A tool and plant rental firm needs a walk-behind, battery-powered vacuum lifter for glass panes. Its customers are glaziers who hang windows, shopfronts and canopy panes with two people and no crane. They change every week, get a ten-minute briefing and work in rain and glass dust. The machine will be knocked, parked badly and returned dirty. Depot fitters must be able to service it with ordinary tools.

One operator collects a pane from a stillage, walks it through the building and sets it in its opening, upright or overhead. A loss of power must not drop the pane. The depots' spare parts and test gear are for 24 V.

| Need | Target or limit |
|---|---|
| Rated pane | 400 kg close in, 200 kg at full reach |
| Building sites, EN 13155: two vacuum circuits, each holding twice the load | at least 190 kg |
| Centre of an upright pane above floor | 650 mm to 2.7 m (200 kg at the top) |
| Pane laid flat overhead | 3.3 m |
| Pane face beyond the front wheels | 1.2 m, with 200 kg |
| Turning the pane | 90° in its own plane; 80° to either side |
| Fine sideways setting at the pane | 140 mm in all |
| Smallest pane held by every cup | 1,400 x 750 mm |
| Doorway, without a pane | 1,100 x 2,000 mm |
| Length parked; mass | 3.1 m; 1,300 kg |
| Travel | 4 km/h; stop and hold on a 5% ramp, laden |
| Duty | 15 panes a day on one overnight charge, 110 to 240 V |
| Volume; works cost | 150 a year; €16,000 |

# The design

**What tips it forward**

The pane hangs ahead of the front wheels, so balance about the front axle comes first. Close in, the pane stands 0.97 m ahead of the axle: 400 x 0.97 = 390 kg·m. At full reach it is 200 x 1.57 = 315 kg·m, and about 150 kg of arm moving out 0.6 m adds 90. The two ratings therefore load the machine almost equally, and one ballast serves both.

I put the ballast as far back as I can: fourteen 25 mm steel plates, about 22 kg each, hung on pegs beside a central spine. Batteries and pump sit low between the axles. I estimate that a little over 300 kg then stays on the rear wheel under the rated pane.

**A boom, not a forklift mast**

A two-stage mast could reach the height and still fold under a 2 m lintel. It would need a second arm to set a pane 1.2 m beyond the wheels. A telescopic boom on a short mast does both. It pivots 1,057 mm above the floor, swings from -18° to +60° and extends 600 mm.

The lift cylinder has a 63 mm bore: 3,117 mm² x 18 MPa = 56 kN. Its lever is 450 mm with the boom level and 320 mm at the top, giving 25 and 18 kNm. The rated pane asks 3.92 kN x 2.37 m = 9.3 kNm with the boom level, and the arm's own weight about 3 more.

The inner boom is 100 x 100 x 6 mm S355 tube inside a 130 x 130 x 6 mm one. At the mouth roller it carries about 5.4 kNm on 62 cm³, or 87 MPa. It runs on that roller and seven acetal pads, shimmed to 0.2 mm play because tubes vary.

The telescope cylinder pushes 22.6 kN at its port relief. Even if the whole 1.7 m were 35 mm rod, it would buckle only at 53 kN.

**Half a turn at the wrist**

A pane may lie flat, stand in a stillage or go overhead, so the cups must turn from straight down to straight up: 180° of tilt. A cylinder acting directly on a crank runs into dead centre before that. I let an 80 mm cylinder swing a 270 mm rocker, and a curved link turn the head.

The cylinder pulls 73 kN. Over most of the range the lever is at least 79 mm, which gives 5.8 kNm; an upright pane asks 3.92 kN x 0.66 m = 2.6 kNm plus the head. At the lowest end the lever shrinks to about 35 mm, leaving 2.5 kNm against an estimated 1.9. That is the tightest place in the linkage.

**Turning the pane by hand**

Powered slewing drives would add cost, hoses and weight at the worst place. Customers turn a pane once per job, so the €16,000 aim decides for hand-set joints with sprung index pins. The swivel goes 90° each way. The cup frame turns on a 40 mm spindle in two taper roller bearings, and a loose ring stops it at 185° so the coiled vacuum tubes can't wind up.

**Sideways by sliding the axle**

A slide at the head would cost 0.7 to 1.3 kg·m of tipping moment per kilogram. Instead the body slides 50 mm each way along its front axle and swings about the rear wheel. With the boom level, that becomes 81 mm each way at the pane, with 1.9° of yaw. Steering that out turns the machine about its front axle and leaves 50 mm each way.

Sliding takes 2.5 kN. At 18 MPa the cylinder would push 22.6 kN, and with the axle jammed that puts 393 MPa into the clevis's S235 ears: 22.6 kN x 29 mm on 1.67 cm³. So a relief on each of its ports holds it to 5.0 kN, or 87 MPa: 1,257 mm² x 4 MPa out and 877 mm² x 5.7 MPa in.

**Grip that survives a flat battery**

Four 290 mm cups seal on 280 mm lips. At -0.7 bar and a friction of 0.5 they hold 8.6 kN, 2.2 times the rated pane. Each of two circuits feeds a diagonal pair, so losing one leaves a balanced grip of 4.3 kN. The site rule wants twice the load from each, so a key position limits the load to 215 kg.

The grip valves stay where they are without current, and release needs two buttons held. Uprights and cup holders move from hole to hole to suit small panes.

**Three wheels and two legs**

Two driven front wheels would grip better, but need two motors and complicate the sliding axle. One bought drive wheel steers, drives and brakes at the rear. Level travel needs about 300 N x 0.125 m = 38 Nm of its 120. A 5% ramp needs 133 Nm, for which its short-time 400 Nm serves.

A pane swung aside loads one flank, so a leg folds out on each side and moves the support from 400 to about 950 mm off centre. I size it for 4.9 kN at the castor: 4.9 x 0.575 = 2.8 kNm. That is 500 kg, 43% over what a 90 mm polyurethane castor may carry, so a 100 mm one of cast nylon, rated for 600, does it. It stands 140 mm high, 20 more than the smaller one, so the leg is hinged 183 mm above the floor. Turned down, the castor then clears the floor by 8 mm, which its jack screw takes up. The hinge bushes, 31 mm between centres, take 91 kN each, or 114 MPa on 40 x 20 mm against 140 allowed. Switches in the legs limit the boom to 20° until both castors are down.

**Plate, tube and bar**

At 150 a year, castings would not repay their patterns. The structure is laser-cut S235 and S355 plate, sawn tube and turned bosses, welded in jigs. Bearing seats, and pin holes that must line up, are finished after welding because welds pull. Hinge pins are hardened 42CrMo4. Covers are 2 mm DC01. Cylinders, pump, valves, drive unit and nearly all electrics are bought.

**Hoses that follow the boom**

Oil for the tilt loops round the boom pivot, runs in two rigid lines along the boom and loops again to the wrist. Every cylinder port has its own holding valve, so a burst hose drops nothing. A knob on the lift cylinder lowers the boom without current. Leads to the drive unit hang in a slack loop for full steering lock.

**Building and mending it**

Weld, bore and coat the frames; press in bushes; fit axle, wheels and steering. Then come lift cylinder, ballast, legs, the units under the hood, mast and covers. The boom is built on trestles and hoisted on by its own bar. Wrist, cups, hoses and wires follow, then a proof load. In service, with the hood off, two outside screws free each pump shelf for a battery change, and the main greased pivots have nipples.

**Check against the brief**

The padded feet, the swivel's bolts, the boxes' seals and boots and the longer axle slide called for below aren't drawn in the model that follows. All but the slide hold up its release; on the slide the buyer decides.

- 400 and 200 kg: to be tested with a proof load; the sums above leave room for both on dry glass. On wet glass 400 kg is missed until the feet in the next line carry it.
- Building sites: missed on wet glass. 215 kg by the sum above, at a friction of 0.5; to be tested on wet glass. It is barely half the rating. Handbooks give wet glass about half that friction, so 108 kg here, which misses the 190, and only 1.1 times the rated pane. Thin padded feet must carry the pane's lower edge, and for a turn also the edge that comes to lie lowest, until it stands on its setting blocks. How they reach the edge of every size of pane, carry 3.92 kN and come out of the opening is still to be worked out.
- Upright pane: met, centre from 551 mm to 3.07 m.
- Overhead: met, 3.72 m.
- Beyond the wheels: met, 1.39 m.
- Turning: 185° in plane and 90° aside, once the boom is raised to give the frame room. Met in plane; missed aside until the bolts named below keep the swivel straight over stowed legs. The swivel locks only every 45°.
- Sideways setting: missed. With the boom level the pane moves 163 mm, but only 100 mm once it is steered square again. At 60° and retracted, an upright pane moves 108 mm and one laid flat overhead about 64 mm before steering. Is that enough for the buyer? 140 mm would need a slide of 70 mm each way with the yaw steered out; overhead without steering, 50 x 140 / 64, or some 110 mm each way. Either costs sideways stability and a new axle and cylinder, as the clevis now leaves room for only 53 mm.
- Smallest pane: met, 1,250 x 650 mm.
- Doorway: met with the cup frame turned upright and the boom level, 992 mm wide and 1.89 m high.
- Length: met, 2.8 m. Mass: 1,150 kg estimated, to be weighed.
- 4 km/h: met, the wheel turning at 510° a second.
- 5% ramp: to be tested. Holding needs 0.76 kN, and a slippery floor gives about 1.3 kN at the one braked wheel. Steeper ramps are taken pane uphill.
- 15 panes: to be tested. At about 3.5 Ah each they use 53 of 100 Ah, which the 15 A charger restores overnight.
- Loss of power: the cups stay on vacuum and the boom stays held; how long the vacuum lasts is to be tested.
- 24 V and mains range: met, but for a 9 V backup cell in the alarm.
- Rain and glass dust: not shown. The valve box's roof is open at the lever slots and the boxes' lids lie on their painted rims without seals; they need boots and seals, then a spray test.
- Ten-minute briefing and ordinary tools: to be tried with new customers and depot fitters. The spindle and the cups' glands take pin spanners.
- Cost: not costed. Hand-set joints, the single bought drive wheel and laser-cut plate serve it.

One weak spot remains. With the swivel turned and the legs stowed, I estimate only 5.6° before it tips sideways. Solenoid bolts must hold the swivel straight until both legs are swung out with their castors down, and the legs so until it is straight again. Still to be worked out are their places and strength, their leads, switches that tell when a leg is out, and more outputs than the one that the PLC has free.

design.py (build123d, millimetres) builds the pieces and their assembly, and ends with product, the parts list, where each made piece names the folder of its shop programs. Its other words: bodies: what moves as one, the first standing still; joins: how the copies of a body hold; joints: a tree, each at 0 in the pose drawn; stops: copies that meet at the end of a range; loops: pins that close a linkage; followers: pushed along until they touch; rolls: how it runs on the floor; springs: their two ends; cables: drawn only; order: each copy with the way it comes from, and how far; show: about six seconds of the product at work; along: threaded on before the wire is fixed; pushed: stays until it is moved on; carries: the load of its use; yearly: how many are made in a year; spec: the ratings, loads, sizes and flows of such a product; drives: what moves each axis; tools: tool points with their payload. Part 1 of 6:

FILE: design.py
"""Walk-behind vacuum glazing robot: 400 kg, four cups, 24 V electro-hydraulic. The cups point to -y; +x is the near side."""

from contextlib import contextmanager
from functools import cache
from math import acos, asin, atan2, cos, degrees, dist, radians, sin, sqrt, tan

from build123d import *


X, Y, Z = Vector(1, 0, 0), Vector(0, 1, 0), Vector(0, 0, 1)


def polar(r, angle, about=(0, 0)):
    return about[0] + r * cos(radians(angle)), about[1] + r * sin(radians(angle))


def bearing_of(a, b):
    return degrees(atan2(b[1] - a[1], b[0] - a[0]))


def circle_of(r, count, first=0):
    return [polar(r, first + k * 360 / count) for k in range(count)]


def corners(x, y, about=(0, 0)):
    return [(about[0] + i * x, about[1] + j * y) for i in (1, -1) for j in (1, -1)]


# Fits, threads, pins and bushes
RUN, PRESS, CLOSING, BREAK = 0.06, 0.06, 0.03, 0.5  # off a running shaft; on a bush; by which its bore closes in pressing; edge break
SEAT, CUP_SEAT = 0.02, 0.04  # off the shaft that a bearing's cone slides on; off the bore that its cup is pressed into
PITCH = {3: 0.5, 4: 0.7, 5: 0.8, 6: 1, 8: 1.25, 10: 1.5, 12: 1.75, 16: 2, 20: 2.5}
CLEAR = {3: 3.4, 4: 4.5, 5: 5.5, 6: 6.6, 8: 9, 10: 11, 12: 13.5, 16: 17.5}
PIPE_D, PIPE_PITCH = 13.16, 1.337  # G1/4, ISO 228
CAP = {20: (34, 6, 6), 25: (34, 6, 6), 30: (42, 7, 8), 40: (52, 8, 12)}  # by pin: cap across, thick, screw
PIN_HEAD_T, PIN_TAP, RELIEF = 5, 22, 0.75
BUSH = {20: (23, 20), 25: (28, 12), 30: (36, 30), 40: (48, 40), 50: (58, 30)}  # by bore: outside, length; 20 and 25 are PTFE-lined, ISO 3547
SMALL_BEARING, LARGE_BEARING, STEER_BEARING = (30, 55, 17, 13), (40, 68, 19, 14.5), (50, 80, 20, 15.5)  # 32006, 32008, 32010: bore, outside, width, cup width
NILOS_T = 0.3  # the steel ring that keeps the grease in a taper roller bearing
SHIM, LOCK_WASHER_T, NIPPLE_M, SPANNER_D = (25, 35, 1), 2, 6, 5
EDGE_T, EDGE_W, WINDOW_R = 1.5, 6, 15  # rubber edging round the cables' openings
POST_D, FORK_GAP, FORK_T = 20, 52, 8
FORK_SPAN = FORK_GAP + 2 * FORK_T
KNUCKLE_D = 56
SHEET, BEND_R = 2, 2
PROX_M, PROX_L, PROX_GAP = (12, 1), 30, 1  # inductive switches at the tiller and the swivel: on within 1.6, off beyond 2.6

# Chassis; outlines along the machine are (y, z)
FLOOR_Z, FLOOR_T, WALL = 125, 12, 8
FLOOR_TOP = FLOOR_Z + FLOOR_T
BODY_X, BODY_FRONT, BODY_REAR, REAR_LEAN = 335, 330, 1030, 16
INSIDE_X = BODY_X - WALL
FRONT_WALL_TOP, REAR_WALL_H = 355, 485
NOSE_X, NOSE_FRONT, NOSE_T, NOSE_TOP, NOSE_NOTCH = 205, -42, 8, 198, (55, 148)
RAIL_T, RAIL_TOP = 12, 226
BULKHEAD_Y, BULKHEAD_T, BULKHEAD_TOP = 674, 10, 490
SPINE_X, SPINE_T, SPINE_TOP, TAIL_Y, TAIL_Z = 60, 12, 620, 1640, (340, 505)
DECK_Y, DECK_X, DECK_T = (1125, 1480), 105, 20
WEIGHT_T, WEIGHTS_A_SIDE, WEIGHT_TOP, WEIGHT_LOW, WEIGHT_REAR = 25, 7, 512, 130, 1600
PEG_D, PEG_SHORT, PEGS = 30, 3, [(1267, 430), (1568, 430)]
SHELF_T, SHELF_Y, SHELF_Z, SHELF_L, SHELF_W = 5, 928, 440, 240, 185
SHELF_SCREWS = [(SHELF_Y + k * 42, 413) for k in (-1, 1)]

# Hood and nose cover
HOOD_CENTRE, HOOD_R, HOOD_X, HOOD_REAR = (1220, -1065), 1718, 280, 1182
BEVEL_R, SKIRT_R, SIDE_R, HOOD_SCREW_R, HOOD_LIP_Z = 1682, 1656, 1679, 1666, 335
HOOD_SLOTS = [(66, 838), (DECK_X + 3, DECK_Y[0] - 5)]  # half width, front end
NOSE_COVER = [(NOSE_FRONT, 175), (NOSE_FRONT, 280), (130, 370), (BODY_FRONT - 3, 378)]
NOSE_SCREWS, NOSE_SIDE_SCREW, AXLE_NOTCH = [(-165, 187), (165, 187)], (280, 205), (72, 266)


def on_hood(r, y):
    return y, HOOD_CENTRE[1] + sqrt(r * r - (y - HOOD_CENTRE[0]) ** 2)


def hood_angle(y):
    return bearing_of(HOOD_CENTRE, on_hood(HOOD_R, y))


def rear_edge(z, behind=0):
    return BODY_REAR + behind + (z - FLOOR_Z) * tan(radians(REAR_LEAN)), z


HOOD_SCREWS = [on_hood(HOOD_SCREW_R, y) for y in (376, 1146)]

# Front axle, side shift and wheels
TYRE_D, TYRE_W, TYRE_X, TREAD_BLOCKS, RIM_D = 360, 100, 400, 36, 204
WALL_RIB_D = 296
AXLE_Y, AXLE_Z, AXLE_D, SHIFT = 14, TYRE_D / 2, 50, 50
HOUSING_D, HOUSING_X = 68, (137, 207)
AXLE_PLAY, WIPER_T, GREASE_X = 0.2, 5, 157  # under load the axle slopes 0.1 over a bush; grease lies between the bush and the inner wiper
HUB_D, HUB_X, HUB_BEARINGS_X, SEAL_D, SEAL_T = 72, (352, 470), (362, 442), 42, 7
AXLE_END, AXLE_NUT = 472, 20
HUB_FLANGE_D, HUB_FLANGE_T, RIM_DISC_X, RIM_DISC_T = 136, 10, 408, 5
WHEEL_BOLTS = circle_of(54, 4, 20)
CLEVIS_X, CLEVIS_T, CLEVIS_W, CLEVIS_EAR_T = 260, 25, 64, 8
SHIFT_Z, SHIFT_FOOT_X, SHIFT_EYE_X = 245, -95, 250

STEER_Y, STEER, DRIVE_D, DRIVE_W, DRIVE_TOP = 1560, 80, 250, 80, 277
KING_FLANGE_D, KING_FLANGE_T, KING_BOLTS = 150, 12, circle_of(60, 6, 30)
KING_FOOT_D, KING_TOP_D, KING_FILLET, KING_UNDERCUT = 62, 40, 2, 0.3  # 3.2 kN at the tyre bends the lower seat with 83 MPa
STEER_HEAD_D, STEER_HEAD_BORE, STEER_HEAD_Z, STEER_PLATE_T, CONE_PROUD = 95, 70, (322, 528), 12, 2
ARM_Z, ARM_T, ARM_W, ARM_L, KEY = STEER_HEAD_Z[1] + CONE_PROUD, 25, 72, 245, (12, 8, 40)
ARM_HUB_D, ARM_HUB_L, KEYWAY, STEER_POST_D, STEER_POST_H, STEER_POST_R = 64, 45, 3.3, 30, 40, 66
STEER_POSTS = [polar(STEER_POST_R, 90 + k * (STEER + degrees(asin((ARM_W + STEER_POST_D) / 2 / STEER_POST_R)))) for k in (1, -1)]
TILLER_PIN, TILLER_LEAN, TILLER_SWING, TILLER_TUBE, TILLER_L = (1710, 600), 7, 70, (50, 3), 500
TILLER_POST = (TILLER_TUBE[0] + POST_D) / 2
TILLER_STOPS = [polar(k * TILLER_POST, -lean, polar(58, 90 - lean, TILLER_PIN)) for k, lean in ((-1, TILLER_LEAN), (1, TILLER_LEAN + TILLER_SWING))]
STRUT_FOOT, STRUT_REACH, STRUT_EYE_W = (1745, 570), 260, 19
TILLER_SWITCH = polar(70, 90 - 46, TILLER_PIN)  # the tube covers it while it leans 25 to 67 degrees
GRIP_X, GRIP_Z = 190, (28, 170)

# Stabilizers
LEG_PIN, LEG_Z, LEG_TUBE, LEG_SWING = (385, 500), 183, (50, 6.5), 120  # seamless cold-drawn tube
LEG_TUBE_R, LEG_KNUCKLE_D = 8, 68
LEG_PIN_D, LEG_PIN_HEAD_D, LEG_BUSH = 40, 46, (44, 20)  # the bushes are PTFE-lined, ISO 3547
LEG_BASE, LEG_BASE_T, LEG_EAR_R = (180, 72), 12, 66
BACKING, BACKING_T = (300, 120), 10  # welded all round inside the side plate, over which it spreads the leg's moment
LEG_BOLTS = corners(75, 13)  # class 12.9
LOCK_R, LOCK_D, LOCK_ANGLES, LEG_POST_R = 50, 10, (0, 40, 80, LEG_SWING), 50
LEG_POST = polar(LEG_POST_R, 90 - LEG_SWING - degrees(asin((LEG_TUBE[0] + POST_D) / 2 / LEG_POST_R)))
CASTOR_AT, CASTOR_PLATE, CASTOR_PLATE_T, CASTOR_PAD_T, CASTOR_BOLTS = 575, (84, 100), 4, 10, corners(31, 38)
CASTOR_H, CASTOR_D, CASTOR_W, CASTOR_TRAIL, CASTOR_TURN = 140, 100, 40, 28, 35
JACK_BLOCK_L, END_GAP, END_PIN_AT = 100, 6, 485
SPIGOT_D, SPIGOT_L, KEEPER_AT, GROOVE = 36, 132, 420, (25, 9)  # the leg's end turns on a spigot, which a screw in its groove keeps in the tube
JACK_M, JACK_PITCH, JACK_NUT, JACK_TRAVEL, JACK_NECK, JACK_POCKET_D = 36, 2, 22, 20, (30, 3), 44  # 4.9 kN on a 10 mm sill bends the thread with 150 MPa and the neck with 195
SPIGOT_START = CASTOR_AT - JACK_BLOCK_L / 2 - SPIGOT_L
LEG_L, CASTOR_CLEAR = SPIGOT_START + SPIGOT_L - END_GAP, LEG_Z - LEG_TUBE[0] / 2 - CASTOR_PAD_T - CASTOR_H
BUFFER_AT = (950, LEG_Z)
SPIGOT_LUG, LEG_SWITCH, LEG_SWITCH_GAP = (12, 10), (26, 40, 12), 2  # a lug on the spigot's nose comes before a switch in the tube only while the castor points down
LEG_SWITCH_AT, LEG_SWITCH_SCREWS = SPIGOT_START - LEG_SWITCH_GAP - LEG_SWITCH[1] / 2, (-12, 8)
LEAD_HOLE, LEAD_COIL_R, LEAD_OUT, LEAD_IN = 9, 9, 110, 702  # its coiled lead lies between the leg and the side plate

# Mast and its boxes
PIVOT, MAST_X, MAST_T, MAST_WEB_T, MAST_R, MAST_HUB_D = (1408, 1057), 46, 12, 8, 60, 70
FOOT_T, FOOT_X = 15, 100
MAST_Z = SPINE_TOP + DECK_T + FOOT_T
MAST_FRONT, MAST_REAR = [(1190, MAST_Z), (1278, 1010)], 1465
MAST_BOLTS = [(k * 80, y) for k in (1, -1) for y in (1155, 1260, 1360, 1455)]
MAST_DUCT = ((-42, 42), (1235, 1400))
BOX_AT, BOX_W, BOX_H, BOX_DEEP, RIM_T, RIM_W, PANEL_T = (1325, 788), 280, 235, 200, 5, 18, 8
BOX_BOLTS, BOX_DUCT, BOX_DUCT_D = corners(60, 80), (0, -62), 64
LID_SCREWS = [(k * (BOX_W - RIM_W) / 2, j * (BOX_H - RIM_W) / 2) for k in (1, -1) for j in (1, 0, -1)]
NAMEPLATE, NAMEPLATES = (108, 46), [(-62, 78), (62, 78)]
LEVERS, LEVER_OUT, LEVER_L, LEVER_SLOT, VALVE_TOP = [-85 + 40 * k for k in range(4)], 105, 110, (14, 44), 65
ROOF_HOSES, FLOOR_HOSES, HOSE_HOLE = [(118, z) for z in (32, 62, 92, 175)], [(100, 150), (122, 180)], 20
VALVE_SCREWS, REGULATOR_AT, REGULATOR_L = [(-107, 25), (57, 25)], (-80, 70), 50
GUARD_X, GUARD_OUT = (LEVERS[0] - 24, LEVERS[-1] + 24), (LEVER_OUT - 60, LEVER_OUT + 60)  # at full stroke a knob stays 15 from its hoop
GUARD_H, GUARD_D, GUARD_R, GUARD_STUD, RUNG_H = 55, 8, 16, 12, 34
SPEED_KNOB, STOP_BUTTON, PANEL_HOLE = (-35, 174), (0, 110), 22.5
LEVER_STOP, GAUGES = (70, 135), [(84, 105), (84, 165)]  # in the boxes' rear walls, toward the tiller
LID_UNITS = {"Key switch": [(-80, 50)], "Battery gauge": [(0, 50)], "Alarm": [(80, 50)], "Release button": [(-85, -40), (85, -40)], "Grip button": [(0, -40)]}
RAIL_AT, RAIL_L, RAIL_SCREWS, PLC_W, PLC_X, RELAY_X = (-42, 22), 152, (-60, 60), 125, -12, 63
BACKUP_AT, BACKUP_SCREWS = (-82, -52), (-32, 32)
BOARD_AT, BOARD, BOARD_T, BOARD_HOLES, STANDOFF_H = (79, 0), (76, 140), 1.6, corners(33, 65), 12

# Boom, in its own frame: the pivot is (0, 0), the tip lies toward minus
BOOM_DROOP, LIFT_RANGE, REACH = 7.5, (-18, 60), 600
BOOM_V, OUTER, INNER, BOOM_WALL = 145, (130, 130), (100, 100), 6
MOUTH, BOOM_TAIL, TAIL_BEVEL, INNER_TIP, INNER_TAIL, TIP_BEVEL = -1240, 135, 25, -1345, 60, 40
BOOM_X, BOOM_TOP, BOOM_BOTTOM, EAR_T = OUTER[0] / 2, BOOM_V + OUTER[1] / 2, BOOM_V - OUTER[1] / 2, 12
LIFT_PIN, LIFT_FOOT, HOIST_BAR, HOIST_BAR_D = (-455, -31), (905, 170), (-461, 258), 25
REACH_FOOT, REACH_PIN = (-142, 27), (-1240, 27)
ROLLER_D, ROLLER_NOTCH, COLLAR_T, COLLAR_L, END_PLATE_T = 46, 78, 8, 52, 8
ROLLER_AT = (-1195, BOOM_V - (INNER[1] + ROLLER_D) / 2)
PAD, PAD_T, PAD_PLAY, PAD_SUNK = (INNER[0] - 4 * BOOM_WALL, 50), 7, 0.2, 1.5  # as wide as the tube's flat, so that they bear its twist
PAD_SHIM_T = round(BOOM_X - BOOM_WALL - INNER[0] / 2 - PAD_T - PAD_PLAY, 1)  # picked from 0.3 to 3.3 to suit each pair of tubes
MOUTH_PAD_AT, TAIL_PAD_AT, PAD_SCREWS, INSERT_D = MOUTH + COLLAR_L / 2, INNER_TAIL - 30, (-25, 25), 6
SENSOR_AT, SENSOR_SCREWS, WIRE_EYE_AT = (-700, 104), (-38, 38), -1290  # length and angle sensor on the far side: 552 of its 1250 of wire are out with the boom in, and 1152 at full reach
TAIL_SCREWS = [(-35, 78), (35, 78)]
LINE_D, LINE_WALL, LINE_PITCH, LINE_ENDS, CLAMPS = 8, 1, 20, (-1200, -115), (-1165, -150)
CLAMP, CLAMP_H, CLAMP_PLATE_T, CLAMP_FOOT_T = (36, 30), 13.5, 3, 12  # DIN 3015-3, group 1D
LINE_X = BOOM_X + CLAMP_FOOT_T + CLAMP_H
CHEEK_CLAMPS = [(-1050, 275), (-1590, 62)]

# Wrist linkage, in the boom's frame
NOSE_PLATE_X, NOSE_PLATE_T, TILT_PIN, ROCKER_PIN, TILT_FOOT = INNER[0] / 2, 12, (-1705, 5), (-1466, 54), (-810, 294)
ROCKER_L, LINK_L, CRANK_L, CRANK_ANGLE, LINK_BOW, TILT_RANGE = 270, 365, 120, 114, 58, (-125, 55)  # at both ends the tilt cylinder stays over the boom's collar
ROCKER_X, LINK_X, LINK_T, LINK_W, PIVOT_HUB_D = 28, 13.5, 12, 68, 50
HEAD_UP = 3.5
CRANK_PIN = polar(CRANK_L, CRANK_ANGLE - HEAD_UP - BOOM_DROOP, TILT_PIN)
SPREAD = dist(ROCKER_PIN, CRANK_PIN)
ROCKER_ANGLE = bearing_of(ROCKER_PIN, CRANK_PIN) - degrees(acos((ROCKER_L**2 + SPREAD**2 - LINK_L**2) / (2 * ROCKER_L * SPREAD)))
KNEE_PIN = polar(ROCKER_L, ROCKER_ANGLE, ROCKER_PIN)
LINK_SPACER = (LINK_L / 2, LINK_BOW)

# Head and cup frame: the tilt pin is (0, 0)
AXIS_V, FACE_Y, FACE_T, FACE_X, FACE_Z = 16, -148, 12, 52, (-49, 110)
SWIVEL_Y, SWIVEL, SWIVEL_EAR_R, SWIVEL_INDEX_R, HEAD_EAR_R = -248, 90, 84, 60, 40
PULL_PIN_D, PULL_PIN_M, PULL_PIN_LIFT, BRACKET_T, BRACKET_R = 20, (30, 1.5), 25, 20, 30  # in double shear: the rated pane, swung aside and pitched, gives it 29 kN and 46 MPa
SWIVEL_HEAD_D, FLAG_R = 56, 22
SWIVEL_LOBE_R, SWIVEL_SWITCH_Z = 16, AXIS_V + NOSE_PLATE_X + NOSE_PLATE_T / 2  # a lobe on the upper ear comes before the switch while the swivel is straight
HEAD_SENSOR_AT, HEAD_SENSOR_SCREWS = (-100, 20), (-29, 29)  # inclinometer on the far cheek
DISC_D, DISC_T, DISC_Y, DISC_GAP, INDEX_R, INDEX_HOLES = 240, 15, -375, 18, 95, 8
INDEX_D, INDEX_HOLE_D, INDEX_GAP, SWIVEL_STOP_M = 12, 12.5, 2, 12
ROTATION, STOP_PEG, STOP_PEG_R, STOP_RING_D, STOP_RING_R, STOP_RING_T, SHOULDER_D = 185, (10, 16), 66, 104, 74, 16, 72  # a loose ring between the discs stops the frame a little past half a turn either way
PLUNGER_M, PLUNGER_THREAD, PLUNGER_PIN, PLUNGER_LIFT, PLUNGER_BOSS_D = (20, 1.5), 28, 12, 12, 32
KNOB_M, KNOB_STUD, KNOB_BOSS_L = 10, 25, 12
SPINDLE_HOUSING_D, SPINDLE_HOUSING_BORE, SPINDLE_HOUSING_L, ROTOR_HUB_D, SEAT_T, SEAT_H = 2 * NOSE_PLATE_X, 60, 77, 64, 12, 72
FRONT_DISC_Y = DISC_Y - DISC_T - DISC_GAP
BAR_TUBE, BAR_L = (50, 4), 812
BAR_Y = FRONT_DISC_Y - DISC_T - SEAT_T - BAR_TUBE[0] / 2
HUB_FRONT, HUB_RECESS = BAR_Y - 35, 20
CUP_X, CUP_Z, BAR_PITCH, END_KNOB_X = 615, 350, 45, 775
BAR_HOLES = [CUP_X + n * BAR_PITCH for n in range(-3, 3)]  # at each of them a sleeve stands clear of the ties and the end knob
SLEEVE_TUBE, SLEEVE_L, UPRIGHT_TUBE, UPRIGHT_L, UPRIGHT_HOLES = (60, 5), 110, (60, 4), 830, (180, 265, CUP_Z)
UPRIGHT_Y = BAR_Y - (SLEEVE_TUBE[0] + UPRIGHT_TUBE[0]) / 2
HOLDER_TUBE, HOLDER_L, SLIDE_PLAY = (70, 5), 80, 1  # sleeves and holders are broached to their play
BOSS_D, BOSS_L, GLAND_THREAD, GLAND_L, GLAND_T, STEM_D, FLOAT = 42, 56, (30, 1.5), 12, 5, 20, 8
STEM_HEAD_L, LAND, SPRING_POCKET = 34, 6, (21, 24)  # the stem runs on two lands, 51 over all
SPRING_WIRE, SPRING_D, SPRING_FREE, SPRING_COILS = 2.5, 20, 43, 6
SPRING_L = BOSS_L - GLAND_L - STEM_HEAD_L + SPRING_POCKET[1]
CUP_D, CUP_HUB, CUP_DISC_T, CUP_LIP, CUP_PORT_R, CUP_THREAD_L = 290, 12, 10, 16, 80, 20
CUP_Y = UPRIGHT_Y - HOLDER_TUBE[0] / 2 - BOSS_L - GLAND_T - FLOAT
MANIFOLD_X, MANIFOLD_SCREWS, TIES, TUBES_LEAVE = -180, (-42, 42), (-375, -270, 290), 380

# Under the hood, (x, y) on the floor and (x, z) on the bulkhead
BATTERY, BATTERY_AT, STRAP_BOLTS = (175, 330, 215), (206, 853), (-103, 103)
STRAP_T, TIE_ROD_L, TRAY, TRAY_T = 6, 255, (185, 300, 11), 2
PACK_Y, PACK_SCREWS = 435, (-41, 41)
TANK_D, TANK_WALL, TANK_L, TANK_CAP_T, TANK_AT, TANK_FOOT, TANK_PORTS, PORT_BOSS = 108, 3, 270, 5, (260, 506), (40, 330, 6), (-90, 0, 90), (22, 20)
TANK_SCREWS = (-153, 153)
CHARGER_AT, CHARGER_SCREWS = (141, 205), (-102, 102)
CONTROLLER_AT, CONTROLLER_SCREWS = (-165, 405), corners(66, 50)
CONTACTORS_AT, CONTACTOR_SCREWS = [(165, 400), (95, 400)], (-42, 42)
ISOLATOR_AT, ISOLATOR_D, ISOLATOR_SCREWS = (-88, 248), 56, (-40, 40)  # in the far rear wall, beside the ballast, with its handle outside
FUSE_BLOCK_AT, FUSE_BLOCK_SCREWS = (150, 280), (-38, 38)
INLET_AT, INLET_D, INLET_SCREWS, EARTH_AT = (-35, 305), 24, [(-9.5, 12), (9.5, -12)], (40, 305)
WINDOWS = {"Middle": (104, 140), "Corner": (50, 90), "Rear": (80, 50)}  # clear of their edging
BULKHEAD_WINDOWS, REAR_WINDOW_AT = [("Middle", (0, 370)), ("Corner", (290, 425)), ("Corner", (-290, 425))], (0, 440)
VAC_PUMP_OUT, VAC_PUMP_SCREWS, GRIP_VALVE_OUT, GRIP_VALVE_SCREWS = 70, (-75, 75), 155, (-54, 54)


# ---------------------------------------------------------------- sketches and features


def contour(*nodes):
    """A flat outline, anticlockwise, through corners (x, y) and round lobes (x, y, r); a negative r is a hollow."""
    nodes = [(*n, 0)[:3] for n in nodes]
    after = nodes[1:] + nodes[:1]
    normals = [bearing_of(a, b) - degrees(acos((a[2] - b[2]) / dist(a[:2], b[:2]))) for a, b in zip(nodes, after)]
    edges = []
    for a, b, before, normal in zip(nodes, after, normals[-1:] + normals, normals):
        if a[2]:
            sweep = (normal - before) % 360 - 360 * (a[2] < 0)
            edges.append(Edge.make_three_point_arc(*(polar(a[2], before + f * sweep, a) for f in (0, 0.5, 1))))
        edges.append(Edge.make_line(polar(a[2], normal, a), polar(b[2], normal, b)))
    return Face(Wire(edges))


def oblong(x, y, r=0):
    """A rectangle between two x and two y, with round corners."""
    (x0, x1), (y0, y1) = sorted(x), sorted(y)
    return contour((x0 + r, y0 + r, r), (x1 - r, y0 + r, r), (x1 - r, y1 - r, r), (x0 + r, y1 - r, r))


def span(size, middle=0):
    return middle - size / 2, middle + size / 2


def window(name, by, at=(0, 0)):
    """An opening for cables, larger all round than its clear size."""
    return oblong(*(span(size + 2 * by, middle) for size, middle in zip(WINDOWS[name], at)), WINDOW_R + by)


def sector(r0, r1, a0, a1, about=(0, 0)):
    inner, outer = ([polar(r, a, about) for a in (a0, (a0 + a1) / 2, a1)] for r in (r0, r1))
    return Face(Wire([Edge.make_line(inner[0], outer[0]), Edge.make_three_point_arc(*outer), Edge.make_line(outer[2], inner[2]), Edge.make_three_point_arc(*inner[::-1])]))


def bent(points, t, r):
    """The section of a bent sheet: points run clockwise along its inside."""
    ways = [bearing_of(a, b) for a, b in zip(points, points[1:])]
    turns = [(u - v) % 360 for u, v in zip(ways, ways[1:])]
    centres = [polar(r / cos(radians(turn) / 2), way - turn / 2 - 90, p) for p, way, turn in zip(points[1:], ways, turns)]
    inside = [points[0], *((*c, -r) for c in centres), points[-1]]
    outside = [polar(t, ways[-1] + 90, points[-1]), *((*c, r + t) for c in centres[::-1]), polar(t, ways[0] + 90, points[0])]
    return contour(*inside, *outside)


def plate(face, z, mode=Mode.ADD, on=Plane.XY):
    """A flat outline raised to a thickness, or between two heights."""
    z0, z1 = z if isinstance(z, tuple) else (0, z)
    extrude(on.offset(z0) * face, z1 - z0, dir=on.z_dir, mode=mode)


def block(x, y, z, r=0, mode=Mode.ADD):
    plate(oblong(x, y, r), z, mode)


def rod(d, start, end, mode=Mode.ADD):
    way = Vector(end) - Vector(start)
    add(Solid.make_cylinder(d / 2, way.length, Plane(start, z_dir=way)), mode=mode)


def bore(d, start, end):
    rod(d, start, end, Mode.SUBTRACT)


def holes(d, *points):
    with Locations(*points):
        Hole(d / 2)


def blind_holes(d, z, depth, *points):
    """Drilled from a face at z; depth has the sign of their way."""
    tip = z + depth + 0.3 * d * depth / abs(depth)
    with Locations(*points):
        add(Solid.revolve(Face(Wire.make_polygon([(0, 0, tip), (d / 2, 0, z + depth), (d / 2, 0, z), (0, 0, z)])), 360, Axis.Z), mode=Mode.SUBTRACT)


def sink_d(m, sunk=0):
    """The countersink for an ISO 10642 head that lies so far under the face."""
    return 2.24 * m + 2 * sunk


def sunk_holes(m, face, *points, sunk=0):
    with Locations(face), Locations(*points):
        CounterSinkHole(CLEAR[m] / 2, sink_d(m, sunk) / 2, counter_sink_angle=90)


def hexagon(flats, z0, z1, at=(0, 0), mode=Mode.ADD):
    plate(contour(*(polar(flats / sqrt(3), 60 * k, at) for k in range(6))), (z0, z1), mode)


def lathe(*profile, mode=Mode.ADD):
    """A turned body from its half section (diameter, z); a third number chamfers that corner."""
    points, section = [Vector(p[0] / 2, 0, p[1]) for p in profile], []
    for k, (p, given) in enumerate(zip(points, profile)):
        section += [p + (q - p).normalized() * given[2] for q in (points[k - 1], points[(k + 1) % len(points)])] if len(given) > 2 else [p]
    revolve(Face(Wire.make_polygon(section)), Axis.Z, mode=mode)


def ring(outside, inside, z0, z1, edge=BREAK):
    lathe((inside, z0, edge), (outside, z0, edge), (outside, z1, edge), (inside, z1, edge))


def slug(d, z0, z1, edge=BREAK):
    lathe((0, z0), (d, z0, edge), (d, z1, edge), (0, z1))


def tapped_end(m, z, depth):
    """A blind tapped hole in an end face at z; depth has the sign of its way."""
    core, way = round(m - PITCH[m] + 0.01, 1), depth / abs(depth)
    drilled = z + depth + way * 3 * PITCH[m]
    lathe((0, z), (m, z), (m, z + depth), (core, z + depth), (core, drilled), (0, drilled + way * core / 2 / tan(radians(70))), mode=Mode.SUBTRACT)


def box_tube(w, h, wall, z0, z1, r=None):
    """Hollow section with corners of radius r; without one it is cold-formed, GB/T 6728, and they are twice the wall."""
    r = r or 2 * wall
    block(span(w), span(h), (z0, z1), r)
    block(span(w - 2 * wall), span(h - 2 * wall), (z0, z1), r - wall, Mode.SUBTRACT)


def cut_off(z, bevel, way):
    """Saws off what lies beyond a slanted cut through the axis at z."""
    split(bisect_by=Plane((0, 0, z), z_dir=Vector(0, -tan(radians(bevel)), 1) * way), keep=Keep.BOTTOM)


# ---------------------------------------------------------------- pins, caps and bushes


def relief(d):
    """The run-out for the grinding wheel under a head that bears on z = 0."""
    with Locations((0, 0, -RELIEF)):
        Torus(d / 2, RELIEF, mode=Mode.SUBTRACT)


def pin(d, length, head=None):
    cap, _, screw = CAP[d]
    with BuildPart() as p:
        lathe((0, -length), (d - RUN, -length, 1), (d - RUN, 0), (head or cap, 0), (head or cap, PIN_HEAD_T, 1), (0, PIN_HEAD_T))
        relief(d - RUN)
        tapped_end(screw, -length, PIN_TAP)
    return p.part


def make_pivot_pin():
    return pin(40, 2 * (BOOM_X + EAR_T))


def make_cylinder_pin():
    return pin(30, 2 * (BOOM_X + EAR_T))


def make_nose_pin():
    return pin(30, 2 * (NOSE_PLATE_X + NOSE_PLATE_T))


def make_lift_foot_pin():
    return pin(30, 2 * (SPINE_X + SPINE_T))


def make_swivel_pin():
    """It hangs on its head, and a screw through the head keeps it from turning."""
    with BuildPart() as p:
        add(pin(30, 2 * (NOSE_PLATE_X + NOSE_PLATE_T), SWIVEL_HEAD_D))
        holes(CLEAR[6], (0, FLAG_R))
    return p.part


def make_link_pin():
    return pin(25, 2 * (ROCKER_X + LINK_T))


def make_roller_pin():
    return pin(20, 2 * (BOOM_X + COLLAR_T))


def make_clevis_pin():
    return pin(20, CLEVIS_W + 2 * CLEVIS_EAR_T)


def make_fork_pin():
    return pin(20, FORK_SPAN)


def make_leg_pin():
    return pin(LEG_PIN_D, FORK_SPAN, LEG_PIN_HEAD_D)


def sunk_cap(d):
    across, thick, screw = CAP[d]
    sink = sink_d(screw)
    with BuildPart() as p:
        lathe((CLEAR[screw], 0), (across, 0), (across, thick, 1), (sink, thick), (CLEAR[screw], thick - (sink - CLEAR[screw]) / 2))
    return p.part


def make_small_cap():
    return sunk_cap(20)


def make_pin_cap():
    return sunk_cap(30)


def make_end_cap():
    across, thick, screw = CAP[40]
    with BuildPart() as p:
        ring(across, CLEAR[screw], 0, thick)
    return p.part


def bush(d, size=None):
    outside, length = size or BUSH[d]
    with BuildPart() as p:
        ring(outside + PRESS, d + CLOSING, -length, 0)
    return p.part


def make_fork_bush():
    return bush(20)


def make_leg_bush():
    return bush(LEG_PIN_D, LEG_BUSH)


def make_link_bush():
    return bush(25)


def make_wrist_bush():
    return bush(30)


def make_pivot_bush():
    return bush(40)


def make_axle_bush():
    return bush(50)


def make_stop_post():
    with BuildPart() as p:
        rod(POST_D, (0, 0, 0), (0, 0, FORK_GAP))
    return p.part


def make_tiller_knuckle():
    with BuildPart() as p:
        ring(KNUCKLE_D, BUSH[20][0], *span(FORK_GAP - 1))
    return p.part


# ---------------------------------------------------------------- chassis


def make_floor():
    front = NOSE_FRONT + NOSE_T
    half = [(NOSE_X, front), (NOSE_X, BODY_FRONT), (INSIDE_X, BODY_FRONT), (INSIDE_X, BODY_REAR)]
    with BuildPart() as p:
        plate(contour(*half, *((-x, y) for x, y in half[::-1])), FLOOR_T)
        holes(8, *((k * BATTERY_AT[0] + x, BATTERY_AT[1]) for k in (1, -1) for x in STRAP_BOLTS))
        holes(8, *((k * TANK_AT[0], TANK_AT[1] + y) for k in (1, -1) for y in TANK_SCREWS))
        holes(6, *((CHARGER_AT[0], CHARGER_AT[1] + y) for y in CHARGER_SCREWS))
        holes(CLEAR[10], *((x, PACK_Y) for x in PACK_SCREWS))
        holes(30, (-CHARGER_AT[0], CHARGER_AT[1]), *((k * 135, TANK_AT[1]) for k in (1, -1)))  # air and drain
    return p.part


def make_side_plate():
    with BuildPart() as p:
        plate(contour((BODY_FRONT, FLOOR_Z), rear_edge(FLOOR_Z), rear_edge(700), (BODY_FRONT, 700)), WALL)
        rod(2 * SIDE_R, (*HOOD_CENTRE, 0), (*HOOD_CENTRE, WALL), Mode.INTERSECT)
        holes(6, *HOOD_SCREWS)
        holes(8, BUFFER_AT)
        holes(LEAD_HOLE, (LEAD_IN, LEG_Z - LEAD_COIL_R))
        holes(CLEAR[8], *SHELF_SCREWS)
        holes(CLEAR[12], *((LEG_PIN[1] + y, LEG_Z + z) for y, z in LEG_BOLTS))
    return p.part


def make_front_wall():
    with BuildPart() as p:
        block(span(INSIDE_X - NOSE_X), (FLOOR_TOP, FRONT_WALL_TOP), WALL)
    return p.part


def make_inlet_wall():
    with BuildPart() as p:
        add(make_front_wall())
        holes(INLET_D, INLET_AT)  # mains inlet, D-size cut-out
        holes(3, *((INLET_AT[0] + x, INLET_AT[1] + z) for x, z in INLET_SCREWS))
        holes(5, EARTH_AT)
    return p.part


def make_rear_wall():
    with BuildPart() as p:
        block(span(INSIDE_X - SPINE_X - SPINE_T), (0, REAR_WALL_H), WALL)
        plate(window("Rear", EDGE_T, REAR_WINDOW_AT), WALL, Mode.SUBTRACT)  # hoses
    return p.part


def make_isolator_wall():
    with BuildPart() as p:
        add(make_rear_wall())
        holes(ISOLATOR_D + 1, ISOLATOR_AT)
        holes(6, *((ISOLATOR_AT[0], ISOLATOR_AT[1] + y) for y in ISOLATOR_SCREWS))
    return p.part


def make_nose_plate():
    with BuildPart() as p:
        block(span(2 * NOSE_X), (FLOOR_Z, NOSE_TOP), NOSE_T)
        block(span(2 * NOSE_NOTCH[0]), (NOSE_NOTCH[1], NOSE_TOP + 10), NOSE_T, 5, Mode.SUBTRACT)
        holes(6, *NOSE_SCREWS)
    return p.part


def make_rail():
    with BuildPart() as p:
        block((NOSE_FRONT + NOSE_T, BULKHEAD_Y), (FLOOR_TOP, RAIL_TOP), RAIL_T)
        holes(HOUSING_D + 0.4, (AXLE_Y, AXLE_Z))
        holes(6, NOSE_SIDE_SCREW)
    return p.part


def make_bulkhead():
    with BuildPart() as p:
        block(span(2 * INSIDE_X), (FLOOR_TOP, BULKHEAD_TOP), BULKHEAD_T)
        for name, at in BULKHEAD_WINDOWS:
            plate(window(name, EDGE_T, at), BULKHEAD_T, Mode.SUBTRACT)
        holes(6, *((CONTROLLER_AT[0] + x, CONTROLLER_AT[1] + z) for x, z in CONTROLLER_SCREWS))
        holes(6, *((x, z + dz) for x, z in CONTACTORS_AT for dz in CONTACTOR_SCREWS))
        holes(6, *((FUSE_BLOCK_AT[0], FUSE_BLOCK_AT[1] + dz) for dz in FUSE_BLOCK_SCREWS))
    return p.part


def make_spine_plate():
    front = BULKHEAD_Y + BULKHEAD_T
    under = [(front, FLOOR_TOP), (BODY_REAR, FLOOR_TOP), (1170, 215), (1400, 190, -150), (TAIL_Y, TAIL_Z[0])]
    over = [(TAIL_Y, TAIL_Z[1]), (DECK_Y[1] - 5, TAIL_Z[1]), (DECK_Y[1] - 5, SPINE_TOP), (DECK_Y[0] + 5, SPINE_TOP), (860, 270), (front, 270)]
    with BuildPart() as p:
        plate(contour(*under, *over), SPINE_T)
        holes(30, LIFT_FOOT)
        holes(PEG_D + 0.4, *PEGS)
    return p.part


def make_deck():
    with BuildPart() as p:
        block(span(2 * DECK_X), DECK_Y, DECK_T, 10)
        block(*MAST_DUCT, DECK_T, 20, Mode.SUBTRACT)
        holes(16, *MAST_BOLTS)
    return p.part


def make_backing_plate():
    (length, high), low = BACKING, FLOOR_TOP - LEG_Z
    with BuildPart() as p:
        block(span(length), (low, low + high), BACKING_T)
        holes(12, *LEG_BOLTS)
    return p.part


def make_axle_housing():
    with BuildPart() as p:
        ring(HOUSING_D, BUSH[AXLE_D][0], HOUSING_X[0] - HOUSING_X[1], 0)
        bore(NIPPLE_M, (0, 0, GREASE_X - HOUSING_X[1]), (HOUSING_D, 0, GREASE_X - HOUSING_X[1]))
    return p.part


def make_shift_lug():
    with BuildPart() as p:
        plate(contour((-35, 0), (35, 0), (0, SHIFT_Z - FLOOR_TOP, 20)), CLEVIS_EAR_T)
        holes(20, (0, SHIFT_Z - FLOOR_TOP))
    return p.part


def make_steering_head():
    return bearing_tube(STEER_HEAD_D, STEER_HEAD_BORE, STEER_HEAD_Z[1] - STEER_HEAD_Z[0], STEER_BEARING)


def bearing_tube(outside, inside, length, size):
    """A housing for two taper roller bearings, back to back."""
    seat, deep = size[1] - CUP_SEAT, size[2] - CONE_PROUD
    with BuildPart() as p:
        lathe((seat, 0, BREAK), (outside, 0, BREAK), (outside, length, BREAK), (seat, length, BREAK), (seat, length - deep), (inside, length - deep), (inside, deep), (seat, deep))
    return p.part


def make_steering_top_plate():
    with BuildPart() as p:
        block(span(2 * (SPINE_X + SPINE_T) - 8), span(150), STEER_PLATE_T, 8)
        holes(STEER_HEAD_D + 0.4, (0, 0))
    return p.part


def make_steering_post():
    with BuildPart() as p:
        rod(STEER_POST_D, (0, 0, 0), (0, 0, STEER_POST_H))
    return p.part


def make_steering_low_plate():
    with BuildPart() as p:
        block(span(2 * SPINE_X), span(130), STEER_PLATE_T)
        holes(STEER_HEAD_D + 0.4, (0, 0))
    return p.part


def make_weight_peg():
    length = SPINE_T + WEIGHT_T * WEIGHTS_A_SIDE - PEG_SHORT
    with BuildPart() as p:
        slug(PEG_D, 0, length, 1)
        tapped_end(CAP[PEG_D][2], length, -PIN_TAP)
    return p.part


def make_counterweight():
    with BuildPart() as p:
        plate(contour(rear_edge(WEIGHT_LOW, 8), (1195, WEIGHT_LOW), (1400, 155, -200), (WEIGHT_REAR - 5, 360, 5), (WEIGHT_REAR - 5, WEIGHT_TOP - 5, 5), rear_edge(WEIGHT_TOP, 8)), WEIGHT_T)
        holes(PEG_D + 1, *PEGS)
    return p.part


def make_shelf():
    drop = SHELF_Z - SHELF_SCREWS[0][1]
    with BuildPart() as p:
        plate(bent([(SHELF_T, -drop - 18), (SHELF_T, -SHELF_T), (SHELF_W, -SHELF_T)], SHELF_T, SHELF_T), span(SHELF_L), on=Plane.XZ)
        holes(5, *((VAC_PUMP_OUT, y) for y in VAC_PUMP_SCREWS), *((GRIP_VALVE_OUT, y) for y in GRIP_VALVE_SCREWS))
        for y, _ in SHELF_SCREWS:
            bore(CLEAR[8], (0, y - SHELF_Y, -drop), (SHELF_T, y - SHELF_Y, -drop))
    return p.part


def make_battery_tray():
    """A channel; along it the battery stands between the bulkhead and the rear wall."""
    half, length, high = TRAY[0] / 2, *TRAY[1:]
    with BuildPart() as p:
        plate(bent([(half, high), (half, TRAY_T), (-half, TRAY_T), (-half, high)], TRAY_T, TRAY_T), span(length), on=Plane.XZ)
    return p.part


def make_battery_strap():
    with BuildPart() as p:
        block(span(2 * STRAP_BOLTS[1] + 26), span(40), STRAP_T, 5)
        holes(CLEAR[8], *((x, 0) for x in STRAP_BOLTS))
    return p.part


def make_reservoir_tube():
    with BuildPart() as p:
        rod(TANK_D, (0, 0, -TANK_L / 2), (0, 0, TANK_L / 2))
        holes(TANK_D - 2 * TANK_WALL, (0, 0))
        for z in TANK_PORTS:
            bore(PORT_BOSS[0], (0, 0, z), (0, TANK_D, z))
    return p.part


def make_reservoir_cap():
    with BuildPart() as p:
        rod(TANK_D - TANK_WALL, (0, 0, 0), (0, 0, TANK_CAP_T))
    return p.part


def make_reservoir_foot():
    with BuildPart() as p:
        block(span(TANK_FOOT[0]), span(TANK_FOOT[1]), TANK_FOOT[2], 5)
        holes(CLEAR[8], *((0, y) for y in TANK_SCREWS))
    return p.part


def make_port_boss():
    with BuildPart() as p:
        lathe((PIPE_D, -PORT_BOSS[1]), (PORT_BOSS[0] - 0.2, -PORT_BOSS[1], BREAK), (PORT_BOSS[0] - 0.2, 0, BREAK), (PIPE_D, 0))  # G1/4
    return p.part


# ---------------------------------------------------------------- hood and nose cover


def make_hood_top():
    rear = hood_angle(HOOD_REAR)
    with BuildPart() as p:
        plate(sector(HOOD_R, HOOD_R + SHEET, rear, hood_angle(BODY_FRONT), HOOD_CENTRE), span(2 * HOOD_X))
        for half, front in HOOD_SLOTS:
            plate(sector(HOOD_R - 10, HOOD_R + 10, rear - 1, hood_angle(front), HOOD_CENTRE), span(2 * half), Mode.SUBTRACT)
    return p.part


def hood_bevel(way):
    """A strip of a cone between the hood's top and its skirt."""
    rear = hood_angle(HOOD_REAR)
    slant = Edge.make_line((*polar(HOOD_R, rear, HOOD_CENTRE), way * HOOD_X), (*polar(BEVEL_R, rear, HOOD_CENTRE), way * BODY_X))
    cone = Face.revolve(slant, 40, Axis((*HOOD_CENTRE, 0), Z)).split(Plane((BODY_FRONT, 0, 0), z_dir=X))
    with BuildPart() as p:
        thicken(cone, SHEET, normal_override=Y)
    return p.part


def make_near_hood_bevel():
    return hood_bevel(1)


def make_far_hood_bevel():
    return hood_bevel(-1)


def make_hood_skirt():
    with BuildPart() as p:
        plate(sector(SKIRT_R, BEVEL_R, hood_angle(HOOD_REAR), 130, HOOD_CENTRE), SHEET)
        split(bisect_by=Plane((BODY_FRONT, 0, 0), z_dir=X))
        holes(CLEAR[6], *HOOD_SCREWS)
    return p.part


def make_hood_front():
    half = [(BODY_X, HOOD_LIP_Z), (BODY_X, on_hood(BEVEL_R, BODY_FRONT)[1]), (HOOD_X, on_hood(HOOD_R, BODY_FRONT)[1])]
    with BuildPart() as p:
        plate(contour(*half, *((-x, z) for x, z in half[::-1])), SHEET)
    return p.part


def make_nose_skin():
    with BuildPart() as p:
        plate(bent(NOSE_COVER, SHEET, BEND_R), span(2 * NOSE_X))
        for x, z in NOSE_SCREWS:
            bore(CLEAR[6], (NOSE_FRONT - SHEET, z, x), (NOSE_FRONT, z, x))
    return p.part


def make_nose_side():
    (_, low), (rear, _), (notch_y, notch_z) = NOSE_COVER[0], NOSE_COVER[-1], AXLE_NOTCH
    with BuildPart() as p:
        plate(contour((NOSE_FRONT, notch_z), (notch_y - 10, notch_z - 10, -10), (notch_y, low), (rear, low), *NOSE_COVER[:0:-1]), SHEET)
        holes(CLEAR[6], NOSE_SIDE_SCREW)
    return p.part


# ---------------------------------------------------------------- front axle

CROSS_BOLT_X = CLEVIS_X + CLEVIS_T / 2

def make_axle():
    seat, shoulder, thread = SMALL_BEARING[0] - SEAT, HUB_BEARINGS_X[0], HUB_BEARINGS_X[1] - 1
    half = [(AXLE_D - AXLE_PLAY, HUB_X[0] - 8, 1), (SEAL_D, HUB_X[0] - 8), (SEAL_D, shoulder, 1), (seat, shoulder), (seat, thread, 1), (AXLE_NUT, thread), (AXLE_NUT, AXLE_END, 1.5), (0, AXLE_END)]
    with BuildPart() as p:
        lathe(*((d, -z, *edge) for d, z, *edge in half[::-1]), *half)
        bore(10.2, (-AXLE_D, 0, CROSS_BOLT_X), (AXLE_D, 0, CROSS_BOLT_X))
    return p.part


def make_clevis_block():
    with BuildPart() as p:
        block(span(CLEVIS_W), span(CLEVIS_W + 8), span(CLEVIS_T))
        holes(AXLE_D, (0, 0))
        bore(10.2, (-CLEVIS_W, 0, 0), (CLEVIS_W, 0, 0))
    return p.part


def make_clevis_ear():
    eye = (SHIFT_EYE_X - CROSS_BOLT_X, SHIFT_Z - AXLE_Z)
    with BuildPart() as p:
        plate(contour((-CLEVIS_T / 2, -30), (CLEVIS_T / 2, -30), (CLEVIS_T / 2 - 12, eye[1] + 5, 12), (*eye, 17), (-CLEVIS_T / 2, eye[1] - 17.5)), CLEVIS_EAR_T)
        holes(20, eye)
        holes(10.2, (0, 0))
    return p.part


def make_wheel_hub():
    _, outside, width, _ = SMALL_BEARING
    seat, (inner, outer), (a, b) = outside - CUP_SEAT, (x - TYRE_X for x in HUB_X), (x - TYRE_X for x in HUB_BEARINGS_X)
    with BuildPart() as p:
        lathe((seat, inner, BREAK), (HUB_D, inner, 1), (HUB_D, outer, 2), (seat, outer, BREAK), (seat, b - width), (48, b - width), (48, a + width), (seat, a + width))
    return p.part


def make_hub_flange():
    with BuildPart() as p:
        rod(HUB_FLANGE_D, (0, 0, 0), (0, 0, HUB_FLANGE_T))
        holes(HUB_D + 0.4, (0, 0))
        holes(10, *WHEEL_BOLTS)
    return p.part


# ---------------------------------------------------------------- steering and tiller

KEY_Z, KING_SHOULDER = ARM_Z + (ARM_HUB_L - SHIM[2]) / 2 - DRIVE_TOP, STEER_HEAD_Z[0] - CONE_PROUD - DRIVE_TOP


def make_kingpin():
    d, seat, neck, top = KING_TOP_D, STEER_BEARING[0] - SEAT, ARM_Z - 1 - DRIVE_TOP, ARM_Z + ARM_HUB_L - SHIM[2] - DRIVE_TOP
    centre = seat / 2 - KING_UNDERCUT + KING_FILLET
    with BuildPart() as p:
        lathe((0, 2), (KING_FOOT_D, 2, 1), (KING_FOOT_D, KING_SHOULDER, BREAK), (2 * centre, KING_SHOULDER), (seat, KING_SHOULDER + KING_FILLET), (seat, neck, 1), (d - 0.1, neck), (d - 0.1, top, 1), (0, top))
        with Locations((0, 0, KING_SHOULDER + KING_FILLET)):  # the lower seat runs into its shoulder in a round undercut
            Torus(centre, KING_FILLET, mode=Mode.SUBTRACT)
        tapped_end(CAP[d][2], top, -PIN_TAP)
        plate(contour(*((0, KEY_Z + k * (KEY[2] - KEY[0]) / 2, KEY[0] / 2) for k in (-1, 1))), (-d / 2, -d / 2 + 5), Mode.SUBTRACT, Plane.XZ)  # DIN 6885 keyseat
    return p.part


def make_kingpin_flange():
    with BuildPart() as p:
        rod(KING_FLANGE_D, (0, 0, 0), (0, 0, KING_FLANGE_T))
        holes(KING_FOOT_D + 0.4, (0, 0))
        holes(CLEAR[10], *KING_BOLTS)
    return p.part


def make_steering_arm():
    with BuildPart() as p:
        block((0, ARM_L), span(ARM_W), ARM_T, 8)
        rod(ARM_HUB_D + 22, (0, 0, 0), (0, 0, ARM_T))
        holes(ARM_HUB_D + 0.4, (0, 0))
    return p.part


def make_steering_hub():
    with BuildPart() as p:
        ring(ARM_HUB_D, KING_TOP_D, 0, ARM_HUB_L)
        block((0, KING_TOP_D / 2 + KEYWAY), span(KEY[0]), ARM_HUB_L, mode=Mode.SUBTRACT)  # DIN 6885 keyway
    return p.part


def make_tiller_fork():
    low = ARM_Z + ARM_T
    with BuildPart() as p:
        plate(contour((TILLER_PIN[0] - 45, low), (STEER_Y + ARM_L - 10, low), (*TILLER_STOPS[1], 16), (*TILLER_SWITCH, 16), (*TILLER_STOPS[0], 18)), FORK_T)
        holes(20, TILLER_PIN)
        holes(PROX_M[0], TILLER_SWITCH)
        holes(8, STRUT_FOOT)
    return p.part


def coped(w, wall, length, d, r=None):
    """A square tube along z whose start is notched round a boss that lies along x."""
    box_tube(w, w, wall, 0, length, r)
    bore(d, (-w, 0, 0), (w, 0, 0))


def make_tiller_tube():
    w, wall = TILLER_TUBE
    with BuildPart() as p:
        coped(w, wall, TILLER_L, KNUCKLE_D)
        bore(CLEAR[8], (0, 0, STRUT_REACH), (-w, 0, STRUT_REACH))
        bore(CLEAR[8], (0, 0, TILLER_L - 25), (0, w, TILLER_L - 25))
    return p.part


def make_strut_boss():
    with BuildPart() as p:
        lathe((8, 0), (20, 0), (20, (FORK_SPAN - TILLER_TUBE[0]) / 2, BREAK), (8, (FORK_SPAN - TILLER_TUBE[0]) / 2))
    return p.part


# ---------------------------------------------------------------- stabilizers


def make_leg_base():
    with BuildPart() as p:
        block(span(LEG_BASE[0]), span(LEG_BASE[1]), LEG_BASE_T, 3)
        holes(CLEAR[12], *LEG_BOLTS)
    return p.part


def make_leg_ear():
    """Its root is welded through from the outside, which leaves the fork clear for the knuckle and the bolts' heads."""
    root = BODY_X + LEG_BASE_T - LEG_PIN[0]
    with BuildPart() as p:
        plate(contour((root, 5 - LEG_BASE[0] / 2), (0, 0, LEG_EAR_R), (root, LEG_BASE[0] / 2 - 5)), FORK_T)
        holes(LEG_PIN_D, (0, 0))
        holes(LOCK_D + 0.4, *(polar(LOCK_R, 90 - a) for a in LOCK_ANGLES))
    return p.part


def make_knuckle():
    """The leg's tube is welded to it through the whole wall, and the seams that pass between the ears are ground flush."""
    with BuildPart() as p:
        ring(LEG_KNUCKLE_D, LEG_BUSH[0], *span(FORK_GAP - 1))
    return p.part


def leg_tube(way):
    """The switch's lead leaves it on the side toward the chassis."""
    w, wall = LEG_TUBE
    with BuildPart() as p:
        coped(w, wall, LEG_L, LEG_KNUCKLE_D, LEG_TUBE_R)
        for z in (LOCK_R, END_PIN_AT):
            bore(LOCK_D + 0.4, (-w, 0, z), (w, 0, z))
        bore(8, (0, 0, KEEPER_AT), (-w, 0, KEEPER_AT))
        for z in LEG_SWITCH_SCREWS:
            bore(CLEAR[4], (0, 0, LEG_SWITCH_AT + z), (-w, 0, LEG_SWITCH_AT + z))
        bore(LEAD_HOLE, (-LEAD_COIL_R, 0, LEAD_OUT), (-LEAD_COIL_R, -way * w, LEAD_OUT))
    return p.part


def make_leg_tube():
    return leg_tube(1)


def make_far_leg_tube():
    return leg_tube(-1)


def make_leg_spigot():
    (core, width), pin_at = GROOVE, END_PIN_AT - SPIGOT_START
    start, end = span(width, KEEPER_AT - SPIGOT_START)
    with BuildPart() as p:
        lathe((0, 0), (SPIGOT_D, 0, 2), (SPIGOT_D, start), (core, start), (core, end), (SPIGOT_D, end), (SPIGOT_D, SPIGOT_L, BREAK), (0, SPIGOT_L))
        bore(LOCK_D + 0.4, (-SPIGOT_D, 0, pin_at), (SPIGOT_D, 0, pin_at))
        block((-SPIGOT_D, SPIGOT_D / 2 - SPIGOT_LUG[0]), span(2 * SPIGOT_D), SPIGOT_LUG[1], mode=Mode.SUBTRACT)
    return p.part


def make_jack_block():
    half = LEG_TUBE[0] / 2
    with BuildPart() as p:
        block(span(2 * half), span(JACK_BLOCK_L), span(2 * half))
        holes(JACK_M, (0, 0))
        bore(JACK_POCKET_D, (0, 0, -half), (0, 0, half - JACK_NUT))
    return p.part


def make_jack_screw():
    """Its neck is plug welded in the castor's pad, and a cap on its other end keeps it in the block."""
    (neck, high), length = JACK_NECK, JACK_NUT + JACK_TRAVEL
    with BuildPart() as p:
        lathe((0, -length), (JACK_M, -length, 1.5), (JACK_M, 0), (neck, 0), (neck, high, BREAK), (0, high))
        tapped_end(CAP[JACK_NECK[0]][2], -length, PIN_TAP)
    return p.part


def make_castor_pad():
    with BuildPart() as p:
        block(*map(span, CASTOR_PLATE), CASTOR_PAD_T, 8)
        holes(8, *CASTOR_BOLTS)
        holes(JACK_NECK[0] + 0.4, (0, 0))
    return p.part


def hand_pin(length):
    with BuildPart() as p:
        lathe((0, -length), (LOCK_D, -length, 2), (LOCK_D, 0), (20, 0, 2), (20, 8, 1), (0, 8))
    return p.part


def make_lock_pin():
    return hand_pin(FORK_SPAN + 4)


def make_end_pin():
    return hand_pin(LEG_TUBE[0] + 4)


# ---------------------------------------------------------------- mast and boxes

MAST_LEAN = 90 - bearing_of(*MAST_FRONT)


def make_mast_foot():
    with BuildPart() as p:
        block(span(2 * FOOT_X), (DECK_Y[0] + 5, DECK_Y[1]), FOOT_T, 10)
        block(*MAST_DUCT, FOOT_T, 20, Mode.SUBTRACT)
        holes(CLEAR[16], *MAST_BOLTS)
    return p.part


def make_mast_side():
    with BuildPart() as p:
        plate(contour(MAST_FRONT[0], (MAST_REAR, MAST_Z), (*PIVOT, MAST_R), MAST_FRONT[1]), MAST_T)
        holes(MAST_HUB_D + 0.4, PIVOT)
        holes(BOX_DUCT_D + 2 * EDGE_T, (BOX_AT[0] + BOX_DUCT[0], BOX_AT[1] + BOX_DUCT[1]))
        holes(8, *((BOX_AT[0] + y, BOX_AT[1] + z) for y, z in BOX_BOLTS))
    return p.part


def make_mast_web():
    with BuildPart() as p:
        block(span(2 * MAST_X), (0, 350), MAST_WEB_T)
    return p.part


def make_mast_hub():
    with BuildPart() as p:
        ring(MAST_HUB_D, BUSH[40][0], *span(2 * BOOM_X - 1))
        bore(NIPPLE_M, (0, 0, 0), (MAST_HUB_D, 0, 0))
    return p.part


def wrapper():
    """The back and both sides of a box, folded from one sheet; the back lies on z = 0."""
    half = BOX_W / 2 - SHEET
    plate(bent([(half, BOX_DEEP), (half, SHEET), (-half, SHEET), (-half, BOX_DEEP)], SHEET, BEND_R), span(BOX_H), on=Plane.XZ)
    holes(CLEAR[8], *BOX_BOLTS)
    holes(BOX_DUCT_D + 2 * EDGE_T, BOX_DUCT)


def make_valve_box():
    with BuildPart() as p:
        wrapper()
        for at in (SPEED_KNOB, LEVER_STOP):
            bore(PANEL_HOLE, (0, *at), (BOX_W, *at))
    return p.part


def make_control_box():
    with BuildPart() as p:
        wrapper()
        for at in GAUGES:
            bore(PANEL_HOLE, (0, *at), (-BOX_W, *at))
    return p.part


def box_end():
    half = BOX_W / 2 - SHEET
    plate(contour((half, BOX_DEEP), (-half, BOX_DEEP), *((k * (half - BEND_R), SHEET + BEND_R, BEND_R) for k in (-1, 1))), SHEET)


def make_valve_roof():
    with BuildPart() as p:
        box_end()
        holes(HOSE_HOLE, *ROOF_HOSES)
        for x in LEVERS:  # each lever swings 15 degrees either way
            block(span(LEVER_SLOT[0], x), span(LEVER_SLOT[1], LEVER_OUT), SHEET, 5, Mode.SUBTRACT)
        holes(CLEAR[GUARD_D], *((x, out) for x in GUARD_X for out in GUARD_OUT))
    return p.part


def make_control_roof():
    with BuildPart() as p:
        box_end()
        holes(PANEL_HOLE, STOP_BUTTON)
    return p.part


def make_box_floor():
    with BuildPart() as p:
        box_end()
        holes(HOSE_HOLE, *FLOOR_HOSES)
    return p.part


def make_lever_guard():
    """A wire hoop with both ends threaded; the roof's top is z = 0."""
    left, right = GUARD_X
    with BuildPart() as p:
        with BuildLine(Plane.XZ) as hoop:
            FilletPolyline((left, -GUARD_STUD), (left, GUARD_H), (right, GUARD_H), (right, -GUARD_STUD), radius=GUARD_R)
        with BuildSketch(Plane((left, 0, -GUARD_STUD))):
            Circle(GUARD_D / 2)
        sweep(path=hoop.line)
    return p.part


def make_guard_rung():
    with BuildPart() as p:
        rod(GUARD_D, (0, 0, 0), (0, 0, GUARD_OUT[1] - GUARD_OUT[0] - GUARD_D))
    return p.part


def make_box_rim():
    with BuildPart() as p:
        block(span(BOX_W), span(BOX_H), RIM_T, 2)
        block(span(BOX_W - 2 * RIM_W), span(BOX_H - 2 * RIM_W), RIM_T, 4, Mode.SUBTRACT)
        holes(5, *LID_SCREWS)
    return p.part


def lid():
    block(span(BOX_W), span(BOX_H), SHEET, 2)
    holes(CLEAR[5], *LID_SCREWS)


def make_valve_lid():
    with BuildPart() as p:
        lid()
    return p.part


def make_control_lid():
    with BuildPart() as p:
        lid()
        holes(PANEL_HOLE, *(at for places in LID_UNITS.values() for at in places))
    return p.part


def make_nameplate():
    with BuildPart() as p:
        block(*map(span, NAMEPLATE), 1, 3)
    return p.part
